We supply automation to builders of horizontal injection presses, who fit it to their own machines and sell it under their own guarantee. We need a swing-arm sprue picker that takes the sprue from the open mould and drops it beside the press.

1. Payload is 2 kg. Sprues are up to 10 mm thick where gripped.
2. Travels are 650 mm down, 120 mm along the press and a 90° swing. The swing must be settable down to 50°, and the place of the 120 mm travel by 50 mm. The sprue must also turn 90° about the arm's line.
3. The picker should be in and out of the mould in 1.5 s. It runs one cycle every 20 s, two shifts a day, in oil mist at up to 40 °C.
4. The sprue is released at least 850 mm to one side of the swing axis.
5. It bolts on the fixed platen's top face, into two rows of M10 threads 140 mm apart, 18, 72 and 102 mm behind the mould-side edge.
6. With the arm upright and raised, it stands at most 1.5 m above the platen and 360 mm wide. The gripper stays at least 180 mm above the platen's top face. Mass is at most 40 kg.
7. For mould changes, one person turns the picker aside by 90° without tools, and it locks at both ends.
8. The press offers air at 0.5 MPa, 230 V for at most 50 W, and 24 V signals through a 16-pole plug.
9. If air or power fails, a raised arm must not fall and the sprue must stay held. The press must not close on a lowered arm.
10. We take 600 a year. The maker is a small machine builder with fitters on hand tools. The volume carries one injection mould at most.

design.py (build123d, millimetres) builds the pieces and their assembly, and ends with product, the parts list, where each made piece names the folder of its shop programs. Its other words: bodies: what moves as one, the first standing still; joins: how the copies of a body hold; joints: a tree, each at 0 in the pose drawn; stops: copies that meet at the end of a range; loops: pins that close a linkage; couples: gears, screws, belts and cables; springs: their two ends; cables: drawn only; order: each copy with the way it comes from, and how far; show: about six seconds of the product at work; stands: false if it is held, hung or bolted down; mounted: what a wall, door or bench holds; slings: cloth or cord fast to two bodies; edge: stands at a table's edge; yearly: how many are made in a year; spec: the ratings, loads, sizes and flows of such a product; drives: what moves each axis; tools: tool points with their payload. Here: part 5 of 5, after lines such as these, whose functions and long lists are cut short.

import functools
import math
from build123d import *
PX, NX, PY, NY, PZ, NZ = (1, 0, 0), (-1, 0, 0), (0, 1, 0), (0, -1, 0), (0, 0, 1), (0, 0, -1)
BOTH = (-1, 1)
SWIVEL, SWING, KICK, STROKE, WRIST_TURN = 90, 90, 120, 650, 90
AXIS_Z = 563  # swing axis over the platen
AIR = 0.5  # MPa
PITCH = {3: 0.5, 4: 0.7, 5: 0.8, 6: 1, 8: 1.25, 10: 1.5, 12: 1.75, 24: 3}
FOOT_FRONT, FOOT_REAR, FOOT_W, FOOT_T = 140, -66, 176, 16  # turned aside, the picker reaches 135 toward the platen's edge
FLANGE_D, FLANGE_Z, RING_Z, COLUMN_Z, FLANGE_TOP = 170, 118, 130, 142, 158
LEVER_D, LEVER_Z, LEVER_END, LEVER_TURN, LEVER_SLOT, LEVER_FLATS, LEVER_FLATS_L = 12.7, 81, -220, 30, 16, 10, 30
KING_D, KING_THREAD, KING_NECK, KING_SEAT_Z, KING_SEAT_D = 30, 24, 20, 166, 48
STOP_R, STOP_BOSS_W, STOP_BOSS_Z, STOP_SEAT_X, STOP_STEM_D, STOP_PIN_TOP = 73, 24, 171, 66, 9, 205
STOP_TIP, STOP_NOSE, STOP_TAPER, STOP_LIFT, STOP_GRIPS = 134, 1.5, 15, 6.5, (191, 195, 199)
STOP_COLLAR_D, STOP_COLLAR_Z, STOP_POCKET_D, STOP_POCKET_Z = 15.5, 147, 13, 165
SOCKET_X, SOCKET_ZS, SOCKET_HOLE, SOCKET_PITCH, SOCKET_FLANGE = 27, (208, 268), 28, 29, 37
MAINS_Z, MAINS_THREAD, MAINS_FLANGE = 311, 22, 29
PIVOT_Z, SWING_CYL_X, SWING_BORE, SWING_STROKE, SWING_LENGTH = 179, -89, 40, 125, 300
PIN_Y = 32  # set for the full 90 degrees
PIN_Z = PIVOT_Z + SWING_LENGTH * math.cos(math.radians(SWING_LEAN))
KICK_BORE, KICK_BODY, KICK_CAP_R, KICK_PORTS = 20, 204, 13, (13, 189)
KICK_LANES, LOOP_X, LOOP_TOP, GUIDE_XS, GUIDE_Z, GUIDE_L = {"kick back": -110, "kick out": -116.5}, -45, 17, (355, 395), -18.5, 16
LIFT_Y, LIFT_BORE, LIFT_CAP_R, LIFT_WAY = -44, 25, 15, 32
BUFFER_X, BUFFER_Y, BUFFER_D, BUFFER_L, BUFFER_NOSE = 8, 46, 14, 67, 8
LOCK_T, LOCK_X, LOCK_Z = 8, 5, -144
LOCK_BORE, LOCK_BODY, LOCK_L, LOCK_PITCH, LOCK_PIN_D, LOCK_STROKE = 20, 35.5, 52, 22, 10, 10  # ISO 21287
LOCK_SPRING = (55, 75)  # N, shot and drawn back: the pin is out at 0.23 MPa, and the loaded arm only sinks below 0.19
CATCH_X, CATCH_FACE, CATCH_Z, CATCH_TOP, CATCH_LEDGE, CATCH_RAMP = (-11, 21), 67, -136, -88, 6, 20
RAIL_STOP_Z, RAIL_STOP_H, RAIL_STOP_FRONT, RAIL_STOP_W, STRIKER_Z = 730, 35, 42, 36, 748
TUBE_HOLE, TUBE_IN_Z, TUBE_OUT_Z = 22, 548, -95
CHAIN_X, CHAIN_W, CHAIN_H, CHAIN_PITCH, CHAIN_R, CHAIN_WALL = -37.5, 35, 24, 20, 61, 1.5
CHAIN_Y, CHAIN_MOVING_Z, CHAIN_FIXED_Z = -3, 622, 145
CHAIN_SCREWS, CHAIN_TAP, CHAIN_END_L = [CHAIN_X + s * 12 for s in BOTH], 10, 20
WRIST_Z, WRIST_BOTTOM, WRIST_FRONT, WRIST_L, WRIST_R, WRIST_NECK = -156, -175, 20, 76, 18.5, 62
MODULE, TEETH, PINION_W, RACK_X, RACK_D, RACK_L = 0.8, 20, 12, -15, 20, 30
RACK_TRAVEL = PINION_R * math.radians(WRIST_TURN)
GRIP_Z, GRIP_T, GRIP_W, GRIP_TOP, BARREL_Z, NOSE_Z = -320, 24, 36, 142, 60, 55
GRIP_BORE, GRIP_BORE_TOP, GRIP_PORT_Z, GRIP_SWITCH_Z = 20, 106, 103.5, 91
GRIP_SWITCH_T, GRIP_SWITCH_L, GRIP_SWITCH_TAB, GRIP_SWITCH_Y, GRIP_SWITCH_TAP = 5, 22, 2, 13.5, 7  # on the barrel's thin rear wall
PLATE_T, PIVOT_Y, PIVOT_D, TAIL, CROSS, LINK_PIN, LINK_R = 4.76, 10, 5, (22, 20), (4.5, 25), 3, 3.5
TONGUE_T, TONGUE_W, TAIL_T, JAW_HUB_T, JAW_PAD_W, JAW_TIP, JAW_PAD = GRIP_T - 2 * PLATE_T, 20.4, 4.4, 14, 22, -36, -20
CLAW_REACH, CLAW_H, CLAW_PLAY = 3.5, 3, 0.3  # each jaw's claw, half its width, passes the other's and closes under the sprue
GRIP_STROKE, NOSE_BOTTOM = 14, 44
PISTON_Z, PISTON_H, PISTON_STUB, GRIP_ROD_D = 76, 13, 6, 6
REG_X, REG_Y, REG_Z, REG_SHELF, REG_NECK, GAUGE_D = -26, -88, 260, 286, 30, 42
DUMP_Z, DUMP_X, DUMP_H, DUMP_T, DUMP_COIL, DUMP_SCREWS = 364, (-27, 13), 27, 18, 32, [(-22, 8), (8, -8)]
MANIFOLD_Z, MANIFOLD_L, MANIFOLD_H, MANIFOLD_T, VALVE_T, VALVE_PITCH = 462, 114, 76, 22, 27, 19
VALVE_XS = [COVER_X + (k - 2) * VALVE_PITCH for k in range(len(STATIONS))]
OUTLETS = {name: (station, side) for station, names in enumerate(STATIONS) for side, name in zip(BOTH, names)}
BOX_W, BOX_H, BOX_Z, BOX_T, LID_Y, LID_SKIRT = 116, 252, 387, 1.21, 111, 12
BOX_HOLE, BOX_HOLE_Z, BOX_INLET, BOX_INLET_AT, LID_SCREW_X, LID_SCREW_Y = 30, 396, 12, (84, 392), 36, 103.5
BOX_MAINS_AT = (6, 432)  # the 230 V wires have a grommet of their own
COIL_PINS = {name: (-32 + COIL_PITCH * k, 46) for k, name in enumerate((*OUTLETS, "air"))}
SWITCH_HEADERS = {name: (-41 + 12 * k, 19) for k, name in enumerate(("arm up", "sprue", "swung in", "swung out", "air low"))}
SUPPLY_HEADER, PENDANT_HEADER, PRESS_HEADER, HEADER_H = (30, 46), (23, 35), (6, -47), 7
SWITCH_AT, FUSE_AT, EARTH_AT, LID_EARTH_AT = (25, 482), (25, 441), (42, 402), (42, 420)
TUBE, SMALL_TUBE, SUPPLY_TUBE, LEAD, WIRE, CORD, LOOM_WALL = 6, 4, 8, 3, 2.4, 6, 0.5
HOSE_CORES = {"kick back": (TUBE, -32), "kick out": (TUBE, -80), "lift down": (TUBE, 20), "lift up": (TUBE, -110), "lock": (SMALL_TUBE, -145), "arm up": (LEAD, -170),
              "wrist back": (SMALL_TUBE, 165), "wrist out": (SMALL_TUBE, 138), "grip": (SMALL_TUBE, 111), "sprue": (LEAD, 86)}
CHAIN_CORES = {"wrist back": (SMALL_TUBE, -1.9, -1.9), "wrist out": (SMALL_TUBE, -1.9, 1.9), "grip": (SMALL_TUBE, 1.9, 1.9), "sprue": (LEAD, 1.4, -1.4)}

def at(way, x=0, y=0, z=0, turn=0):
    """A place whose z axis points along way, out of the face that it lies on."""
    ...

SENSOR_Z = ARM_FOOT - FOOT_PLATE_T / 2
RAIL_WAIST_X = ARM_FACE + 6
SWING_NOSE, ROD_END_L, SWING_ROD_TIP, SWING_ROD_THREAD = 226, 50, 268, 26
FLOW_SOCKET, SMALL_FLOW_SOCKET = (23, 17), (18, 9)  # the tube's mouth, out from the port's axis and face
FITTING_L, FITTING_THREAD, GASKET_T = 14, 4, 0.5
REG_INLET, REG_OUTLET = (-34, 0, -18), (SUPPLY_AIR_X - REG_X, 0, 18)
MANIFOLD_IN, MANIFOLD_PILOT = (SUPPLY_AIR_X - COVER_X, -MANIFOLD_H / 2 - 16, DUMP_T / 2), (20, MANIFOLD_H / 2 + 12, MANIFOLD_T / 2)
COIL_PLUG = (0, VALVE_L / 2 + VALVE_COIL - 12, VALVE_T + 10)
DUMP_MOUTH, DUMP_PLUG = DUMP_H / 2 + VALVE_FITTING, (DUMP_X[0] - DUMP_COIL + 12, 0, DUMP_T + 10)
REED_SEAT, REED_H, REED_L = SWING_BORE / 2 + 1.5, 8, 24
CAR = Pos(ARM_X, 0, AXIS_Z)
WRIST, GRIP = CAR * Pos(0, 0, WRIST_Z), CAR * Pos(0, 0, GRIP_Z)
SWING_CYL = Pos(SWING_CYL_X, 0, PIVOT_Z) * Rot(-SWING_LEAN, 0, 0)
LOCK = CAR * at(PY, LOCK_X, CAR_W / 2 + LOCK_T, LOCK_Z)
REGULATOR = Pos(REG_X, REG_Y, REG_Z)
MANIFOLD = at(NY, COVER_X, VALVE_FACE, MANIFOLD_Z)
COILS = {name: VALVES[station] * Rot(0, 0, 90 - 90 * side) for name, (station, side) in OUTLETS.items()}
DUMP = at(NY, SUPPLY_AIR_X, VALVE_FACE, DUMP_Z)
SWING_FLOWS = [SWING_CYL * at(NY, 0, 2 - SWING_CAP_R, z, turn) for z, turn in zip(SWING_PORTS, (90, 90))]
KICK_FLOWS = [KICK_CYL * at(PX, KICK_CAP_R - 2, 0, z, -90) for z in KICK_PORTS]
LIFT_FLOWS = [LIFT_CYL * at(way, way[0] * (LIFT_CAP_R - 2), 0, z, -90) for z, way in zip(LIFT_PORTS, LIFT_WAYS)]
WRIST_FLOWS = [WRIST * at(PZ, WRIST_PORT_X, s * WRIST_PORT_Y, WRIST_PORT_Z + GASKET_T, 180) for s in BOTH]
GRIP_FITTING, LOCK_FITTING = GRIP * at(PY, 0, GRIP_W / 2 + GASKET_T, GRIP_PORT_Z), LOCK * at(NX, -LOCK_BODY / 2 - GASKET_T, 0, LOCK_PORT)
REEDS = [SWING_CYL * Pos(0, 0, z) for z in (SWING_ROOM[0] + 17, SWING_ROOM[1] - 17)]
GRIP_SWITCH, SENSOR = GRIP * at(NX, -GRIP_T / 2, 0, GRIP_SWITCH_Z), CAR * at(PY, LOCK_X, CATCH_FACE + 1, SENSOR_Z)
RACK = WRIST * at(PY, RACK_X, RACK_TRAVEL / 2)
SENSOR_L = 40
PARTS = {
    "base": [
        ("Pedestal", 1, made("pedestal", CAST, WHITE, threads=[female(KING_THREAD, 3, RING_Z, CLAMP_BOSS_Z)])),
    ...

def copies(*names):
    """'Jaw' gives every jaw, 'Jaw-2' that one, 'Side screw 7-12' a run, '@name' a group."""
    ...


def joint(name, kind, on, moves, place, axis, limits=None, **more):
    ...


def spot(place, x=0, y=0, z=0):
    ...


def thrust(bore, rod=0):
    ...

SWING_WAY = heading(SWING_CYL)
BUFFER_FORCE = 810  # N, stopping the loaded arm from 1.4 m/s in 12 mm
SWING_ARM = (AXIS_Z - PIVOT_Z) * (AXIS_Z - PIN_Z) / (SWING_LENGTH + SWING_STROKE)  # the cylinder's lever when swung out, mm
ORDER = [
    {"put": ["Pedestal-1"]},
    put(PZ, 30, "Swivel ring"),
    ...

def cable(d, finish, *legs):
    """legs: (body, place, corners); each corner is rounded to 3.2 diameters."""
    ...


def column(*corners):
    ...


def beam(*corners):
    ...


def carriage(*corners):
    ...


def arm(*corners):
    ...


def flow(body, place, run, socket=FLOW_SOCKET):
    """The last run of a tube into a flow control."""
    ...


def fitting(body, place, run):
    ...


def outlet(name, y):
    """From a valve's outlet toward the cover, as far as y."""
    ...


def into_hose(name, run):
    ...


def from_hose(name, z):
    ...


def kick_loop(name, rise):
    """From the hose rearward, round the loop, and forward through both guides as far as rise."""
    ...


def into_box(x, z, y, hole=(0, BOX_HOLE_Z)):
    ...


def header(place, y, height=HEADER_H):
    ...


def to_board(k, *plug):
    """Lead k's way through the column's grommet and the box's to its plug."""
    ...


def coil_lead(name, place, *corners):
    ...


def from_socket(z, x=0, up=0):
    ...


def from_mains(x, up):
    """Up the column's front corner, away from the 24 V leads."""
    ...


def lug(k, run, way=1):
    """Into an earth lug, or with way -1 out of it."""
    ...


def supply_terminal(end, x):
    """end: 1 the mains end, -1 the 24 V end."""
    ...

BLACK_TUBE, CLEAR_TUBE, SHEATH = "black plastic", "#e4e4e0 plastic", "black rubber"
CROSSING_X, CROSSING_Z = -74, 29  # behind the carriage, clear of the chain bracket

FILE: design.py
CABLES = [
    cable(SUPPLY_TUBE, BLACK_TUBE, ("column", REGULATOR * Pos(*REG_OUTLET), [(0, 0, -13), (0, 0, 12)]), ("column", DUMP * at(NY, 0, -DUMP_MOUTH, DUMP_T / 2), [(0, 0, 12), (0, 0, -11)])),
    cable(SUPPLY_TUBE, BLACK_TUBE, ("column", DUMP, [(0, DUMP_MOUTH - 11, DUMP_T / 2)]), ("column", MANIFOLD * at(NY, *MANIFOLD_IN), [(0, 0, -11)])),
    cable(TUBE, BLACK_TUBE, column(*outlet("swing out", -146), (-50, -146, 400), (-63, -95, 350), (-66, -58, 345), (-84, -42, 325)), flow("swing barrel", SWING_FLOWS[0], 25)),
    cable(TUBE, BLACK_TUBE, column(*outlet("swing in", -154), (-56, -154, 412), (-63, -98, 366), (-66, -60, 376), (-84, -52, 440)), flow("swing barrel", SWING_FLOWS[1], 36)),
    *[cable(HOSE_CORES[name][0], BLACK_TUBE, column(*outlet(name, y), (VALVE_XS[OUTLETS[name][0]], y, 520), *into_hose(name, 22)))
      for name, y in (("wrist out", -143), ("wrist back", -149), ("grip", -143), ("lift down", -146), ("lift up", -154), ("kick out", -146), ("kick back", -154))],
    cable(SMALL_TUBE, BLACK_TUBE, ("column", MANIFOLD * at(PY, *MANIFOLD_PILOT), [(0, 0, -11), (0, 0, 28)]), column(*into_hose("lock", 25))),
    cable(TUBE, CLEAR_TUBE, *kick_loop("kick out", 430), beam((485, KICK_LANES["kick out"], 28)), flow("beam", KICK_FLOWS[0], 25)),
    cable(TUBE, CLEAR_TUBE, *kick_loop("kick back", 415), beam((462, KICK_LANES["kick back"], 27), (480, 20, 27), (555, 20, 27), (610, 20, 4), (650, 20, 4)), flow("beam", KICK_FLOWS[1], 22)),
    cable(TUBE, CLEAR_TUBE, carriage(*from_hose("lift down", 24.5), (40, -58, 24.5), (30, -47, 130)), flow("carriage", LIFT_FLOWS[1], 60)),
    cable(TUBE, BLACK_TUBE, carriage(*from_hose("lift up", 24.5), (-36, -98, 24.5)), flow("carriage", LIFT_FLOWS[0], 61.5)),
    cable(SMALL_TUBE, BLACK_TUBE, carriage(*from_hose("lock", 27), (CROSSING_X - 8, -70, 27), (CROSSING_X - 8, 45, 27), (-48, 52, -70), (-44, 83, -120)), fitting("carriage", LOCK_FITTING, 18)),
    cable(LEAD, SHEATH, carriage(*from_hose("arm up", 31), (CROSSING_X - 8, -68, 31), (CROSSING_X - 8, 50, 31), (-44, 56, -70), (-30, 122, SENSOR_Z)),
          ("carriage", SENSOR, [(0, 0, SENSOR_L + 14), (0, 0, SENSOR_L)])),
    *[cable(d, BLACK_TUBE, carriage(*from_hose(name, CROSSING_Z + y), (CROSSING_X + x, -62, CROSSING_Z + y), (CROSSING_X + x, 60, CROSSING_Z + y),
                                    *[(CHAIN_X + x, CHAIN_Y + 2 * CHAIN_R - y, z) for z in (CROSSING_Z + y, CHAIN_FIXED_Z - CHAIN_END_L)])) for name, (d, x, y) in CHAIN_CORES.items()],
]
ARM_ENDS = {
    "wrist back": [arm((-54, -5, TUBE_OUT_Z - 3)), flow("arm", WRIST_FLOWS[0], 13, SMALL_FLOW_SOCKET)],
    "wrist out": [arm((-54, 5, TUBE_OUT_Z - 3)), flow("arm", WRIST_FLOWS[1], 13, SMALL_FLOW_SOCKET)],
    "grip": [arm((-38, 6, TUBE_OUT_Z - 8), (-34, 54, -135), (-28, 56, -190)), fitting("gripper", GRIP_FITTING, 34)],
    "sprue": [arm((-44, -1, TUBE_OUT_Z - 10), (-50, -8, -175)), ("gripper", GRIP_SWITCH, [(0, -GRIP_SWITCH_L / 2 - z, GRIP_SWITCH_T / 2) for z in (12, 0)])],
}
CABLES += [cable(d, BLACK_TUBE, arm((CHAIN_X + x, CHAIN_Y + y, CHAIN_MOVING_Z - CHAIN_END_L), (CHAIN_X + x, y, TUBE_IN_Z + 8 + x), (-6 + x, y, TUBE_IN_Z - 2 + x), (-6 + x, y, TUBE_OUT_Z + 2 - x)), *ARM_ENDS[name])
           for name, (d, x, y) in CHAIN_CORES.items()]
CABLES += [
    *[coil_lead(name, COILS[name] * Pos(*COIL_PLUG), *[(VALVE_XS[station] + VALVE_PITCH / 2, -135, z) for z in (490, 425) if side > 0]) for name, (station, side) in OUTLETS.items()],
    coil_lead("air", DUMP * Pos(*DUMP_PLUG)),
    cable(LEAD, SHEATH, column((REG_X, -128, REG_Z + GAUGE_D / 2), (REG_X, -128, 300), *to_board(len(COIL_PINS) + 2, SWITCH_HEADERS["air low"]))),
    *[cable(LEAD, SHEATH, column(*into_hose(name, 30)[::-1], (-52 - 4 * k, -130, 500), (-52 - 4 * k, -130, 392), *to_board(len(COIL_PINS) + k, SWITCH_HEADERS[name]))) for k, name in enumerate(("arm up", "sprue"))],
    *[cable(LEAD, SHEATH, ("swing barrel", place, [(0, REED_SEAT + REED_H / 2, REED_L / 2), (0, REED_SEAT + REED_H / 2, REED_L / 2 + 8), (0, REED_SEAT + 30, REED_L / 2 + 30)]),
            column(*[(x, BOX_INLET_AT[0], BOX_INLET_AT[1] + 1.6 * s) for x in (-82, -40)], *header(SWITCH_HEADERS[name], 96))) for s, name, place in zip(BOTH, ("swung in", "swung out"), REEDS)],
    cable(CORD, SHEATH, column(*from_socket(SOCKET_ZS[0]), *into_box(3.2, -8.5, 98), *header(PENDANT_HEADER, 98))),
    cable(CORD, SHEATH, column(*from_socket(SOCKET_ZS[1]), *into_box(-3.2, -8.5, 100), *header(PRESS_HEADER, 100))),
    cable(WIRE, "brown plastic", column(*from_mains(4.3, -2.5), *into_box(1.4, -0.8, 72, BOX_MAINS_AT), *[(FUSE_AT[0], y, FUSE_AT[1]) for y in (72, LID_Y - 28)])),
    cable(WIRE, "brown plastic", column((FUSE_AT[0], LID_Y - 24, FUSE_AT[1] + 3.5), (FUSE_AT[0], LID_Y - 24, 456), *[(SWITCH_AT[0], y, SWITCH_AT[1] - 2.5) for y in (80, LID_Y - 17.1)])),
    cable(WIRE, "brown plastic", column(*[(SWITCH_AT[0], y, SWITCH_AT[1] + 2.5) for y in (LID_Y - 17.1, 76)], (0, 76, 503), (0, 101, 503), *supply_terminal(1, 4))),
    cable(WIRE, "blue plastic", column(*from_mains(-4.3, -2.5), *into_box(-1.4, -0.8, 104, BOX_MAINS_AT), (-4, 104, 480), *supply_terminal(1, -4))),
    cable(WIRE, "green plastic", column(*from_socket(MAINS_Z, 0, 5), (48, -28, 395)), lug(2, 12)),
    cable(WIRE, "green plastic", lug(2, 24, -1), column(*into_box(0, 1.6, 90, BOX_MAINS_AT)), lug(0, 14)),
    cable(WIRE, "green plastic", lug(0, 9, -1), column((51, 78, 422), (51, 80, 464), (34, 74, 464)), lug(1, 12)),
    cable(SMALL_TUBE, SHEATH, column(*supply_terminal(-1, 0)[::-1], *header(SUPPLY_HEADER, 101))),
]

product = {
    "name": "Pneumatic swing-arm sprue picker",
    "yearly": 600,
    "pieces": {name: spec for rows in PARTS.values() for name, _, spec in rows},
    "bodies": {
        **{body: copies(*[row[0] for row in rows]) for body, rows in PARTS.items() if body},
        **{f"jaw {k}": [f"Jaw-{k}", f"Tail pin-{k}"] for k in (1, 2)},
        **{f"links {k}": [f"Toggle link-{2 * k - 1}", f"Toggle link-{2 * k}"] for k in (1, 2)},
    },
    "joins": [
        *[[race, held, "press"] for name, held in (("Swing bearing inner", "Swing shaft-1"), ("Swing bearing outer", "Column-1")) for race in copies(name)],
        *[[race, "Wrist shaft-1", "press"] for race in copies("Lower bearing inner", "Upper bearing inner")],
        *[[guide, "Beam side-1", "glue"] for guide in copies("Tube guide")],
        *[[hub, "Swing shaft-1", "clamp"] for hub in ("Crank-1", "Beam root-1")],
        *[["Cylinder mount-1", rod, "clamp"] for rod in copies("Guide rod")],
        ["Stop collar-1", "Guide rod-2", "clamp"],
        ["Clamp cap-1", "Wrist shaft-1", "clamp"],
        *[[f"Switch band-{k}", held, "clamp"] for k in (1, 2) for held in ("Swing barrel-1", f"Swing switch-{k}")],
        ["Drag chain-1", "Fixed end link-1", "snap"],  # it snaps on the moving end link too, which is on another body
        *[[insert, "Valve plate-1", "press"] for insert in copies("Cover nut")],
        *[[insert, "Arm-1", "stake"] for insert in copies("Rivet nut")],
        *[[insert, "Control box-1", "press"] for insert in copies("Standoff", "Earth stud-1", "Clinch nut")],
        ["Earth stud-2", "Box lid-1", "press"],
        ["Mains switch-1", "Box lid-1", "snap"],
        ["Cable tie-1", "Lift barrel-1", "tie"],  # it goes round the hose too
        *[[pin, "Grip rod-1", "press"] for pin in copies("Cross pin")],
        *[[f"Tail pin-{k}", f"Jaw-{k}", "press"] for k in (1, 2)],
        *[[pin, cheek, "press"] for pin in copies("Jaw pivot") for cheek in copies("Cheek")],
    ],
    "joints": [
        joint("clamp", "screw", "base", "lever", (0, 0, LEVER_Z), PZ, (0, LEVER_TURN), pitch=PITCH[KING_THREAD]),
        joint("swivel", "hinge", "base", "column", (0, 0, COLUMN_Z), NZ, (0, SWIVEL), after={"clamp": LEVER_TURN, "stop pin": STOP_LIFT}, holds_by=["Column-1", "Swivel ring-1"]),  # at either end the stop pin locks it too
        joint("stop pin", "slide", "column", "stop pin", (STOP_R, 0, STOP_BOSS_Z), PZ, (0, STOP_LIFT)),  # lifted by hand against its spring
        joint("swing", "hinge", "column", "beam", (0, 0, AXIS_Z), PX, (0, SWING)),
        joint("swing cylinder", "hinge", "column", "swing barrel", spot(SWING_CYL), PX),
        joint("swing stroke", "slide", "swing barrel", "swing rod", spot(SWING_CYL, z=SWING_NOSE), SWING_WAY, (0, SWING_STROKE)),
        joint("kick", "slide", "beam", "carriage", spot(CAR), PX, (0, KICK)),
        joint("drop lock", "slide", "carriage", "lock pin", spot(LOCK), PY, (0, LOCK_STROKE)),
        joint("vertical", "slide", "carriage", "arm", spot(CAR, RAIL_WAIST_X), NZ, (0, STROKE), after={"drop lock": LOCK_STROKE}),
        joint("wrist", "hinge", "arm", "gripper", spot(WRIST), PZ, (0, WRIST_TURN)),
        joint("wrist rack", "slide", "arm", "rack", spot(RACK), NY, (0, RACK_TRAVEL)),
        joint("grip", "slide", "gripper", "grip piston", spot(GRIP, z=PISTON_Z), PZ, (0, GRIP_STROKE)),
        *[joint(f"jaw {k}", "hinge", "gripper", f"jaw {k}", spot(GRIP, y=s * PIVOT_Y), (s, 0, 0)) for k, s in ((1, 1), (2, -1))],
        *[joint(f"links {k}", "hinge", "grip piston", f"links {k}", spot(GRIP, 0, s * CROSS[0], CROSS[1]), (s, 0, 0)) for k, s in ((1, 1), (2, -1))],
    ],
    "loops": [
        {"between": ["swing rod", "beam"], "at": [SWING_CYL_X, PIN_Y, PIN_Z], "axis": list(PX)},
        *[{"between": [f"links {k}", f"jaw {k}"], "at": spot(GRIP, 0, s * TAIL[0], TAIL[1]), "axis": list(PX)} for k, s in ((1, 1), (2, -1))],
    ],
    "couples": [{"follows": "wrist", "drive": "wrist rack", "ratio": WRIST_TURN / RACK_TRAVEL, "between": ["Wrist shaft-1", "Wrist rack-1"]}],
    "stops": [{"joint": name, "at": value, "between": list(pair)} for name, value, *pair in (
        ("swivel", 0, "Stop pin-1", "Swivel ring-1"), ("swivel", SWIVEL, "Stop pin-1", "Swivel ring-1"),
        ("stop pin", 0, "Stop pin-1", "Swivel ring-1"), ("stop pin", STOP_LIFT, "Stop pin-1", "Column-1"),
        ("kick", 0, "Kick sleeve-1", "Stop collar-1"), ("kick", KICK, "Kick striker-1", "Mount sleeve-1"),
        ("vertical", 0, "Foot plate-1", "Lift sleeve-2"), ("vertical", STROKE, "Rail stop-1", "Lift sleeve-1"),
        ("drop lock", 0, "Lock pin-1", "Lock body-1"), ("drop lock", LOCK_STROKE, "Lock pin-1", "Lock body-1"),
        ("wrist rack", 0, "Wrist piston-2", "Stop pad-2"), ("wrist rack", RACK_TRAVEL, "Wrist piston-1", "Stop pad-1"),
        ("grip", 0, "Jaw-1", "Jaw-2"), ("grip", GRIP_STROKE, "Grip rod-1", "Gripper nose-1"))],
    "springs": [{"copy": "Grip spring-1", "from": ["gripper", spot(GRIP, z=BARREL_Z)], "to": ["grip piston", spot(GRIP, z=PISTON_Z)]},
                {"copy": "Pin spring-1", "from": ["stop pin", [STOP_R, 0, STOP_COLLAR_Z]], "to": ["column", [STOP_R, 0, STOP_POCKET_Z]]}],
    "slings": [[name, "column", "carriage"] for name in copies("Hose", "Hose loom")] + [[name, "carriage", "arm"] for name in copies("Drag chain", "Chain loom")],
    "drives": [
        # The torque is that at 90 degrees, where the load is greatest; with the arm upright it is 26 N m, and the return gives 84%
        {"joint": "swing", "by": ["Swing barrel-1", "Swing rod-1"], "rated": round(thrust(SWING_BORE) * SWING_ARM / 1000), "peak": round(thrust(SWING_BORE) * SWING_ARM / 1000), "speed": 120},
        {"joint": "kick", "by": ["Kick barrel-1", "Kick rod-1"], "rated": thrust(KICK_BORE, 8), "peak": thrust(KICK_BORE), "speed": 400},
        {"joint": "vertical", "by": ["Lift barrel-1", "Lift rod-1"], "rated": thrust(LIFT_BORE, 10), "peak": thrust(LIFT_BORE), "speed": 1400},
        # The manifold's air holds the pin back; its spring shoots it when the dump valve vents or the supply fades
        {"joint": "drop lock", "by": ["Lock body-1", "Lock pin-1"], "rated": thrust(LOCK_BORE, LOCK_PIN_D) - LOCK_SPRING[1], "peak": thrust(LOCK_BORE, LOCK_PIN_D), "speed": 200},
        {"joint": "wrist rack", "by": ["Wrist block-1", "Wrist piston-2"], "rated": thrust(RACK_D) - 20, "peak": thrust(RACK_D), "speed": 50},
        # Air only shuts the jaws, against the spring that opens them
        {"joint": "grip", "by": ["Gripper barrel-1", "Grip piston-1"], "rated": thrust(GRIP_BORE) - 55, "peak": thrust(GRIP_BORE), "speed": 120},
    ],
    "tools": [{"on": "Gripper barrel-1", "at": spot(GRIP, z=JAW_TIP + CLAW_H + 3), "payload_kg": 2}],
    "cables": CABLES,
    "order": ORDER,
    "show": [
        {"move": {"drop lock": LOCK_STROKE, "grip": GRIP_STROKE}, "seconds": 0.3},
        {"move": {"vertical": STROKE}, "seconds": 0.7},
        {"move": {"kick": KICK}, "seconds": 0.4},
        {"move": {"grip": 5.5}, "seconds": 0.2},
        {"move": {"kick": 0}, "seconds": 0.4},
        {"move": {"vertical": 0}, "seconds": 0.7},
        {"move": {"swing": SWING, "wrist rack": RACK_TRAVEL}, "seconds": 0.9},
        {"move": {"vertical": STROKE}, "seconds": 0.7},
        {"move": {"grip": GRIP_STROKE}, "seconds": 0.2},
        {"move": {"vertical": 0}, "seconds": 0.7},
        {"move": {"swing": 0, "wrist rack": 0, "grip": 0}, "seconds": 0.9},
    ],
    "stands": False,
    "mounted": ["Pedestal-1"],
    "edge": [1, 0, FOOT_FRONT],  # the platen ends here, and the arm goes down past it
    "spec": {"grams": 37000, "size": [None, 319, 1357], "volts": 230, "watts": 30,
             "loads": [*[{"in": name, "bar": 7} for name in copies("Wrist block", "Gripper barrel")],
                       {"on": "Rail stop-1", "newtons": BUFFER_FORCE, "way": list(PZ), "at": spot(CAR, BUFFER_X, BUFFER_Y, STRIKER_Z)},
                       {"on": "Catch-1", "newtons": 150, "way": list(PZ), "at": spot(CAR, LOCK_X, CATCH_FACE - 4, CATCH_Z)}],
             # The made cylinders are blind: each passage runs from the port under a fitting to the room behind its piston
             "flows": [{"of": "air", "bar": 10 * AIR, "in": spot(fitting_at, z=-FITTING_THREAD - 2), "out": room, "bore": 1.5} for fitting_at, room in (
                 *[(place, spot(WRIST, RACK_X, s * (WRIST_L / 2 - 3.5), 6.5)) for s, place in zip(BOTH, WRIST_FLOWS)], (GRIP_FITTING, spot(GRIP, z=(PISTON_Z + PISTON_H + GRIP_BORE_TOP) / 2)))]},
}
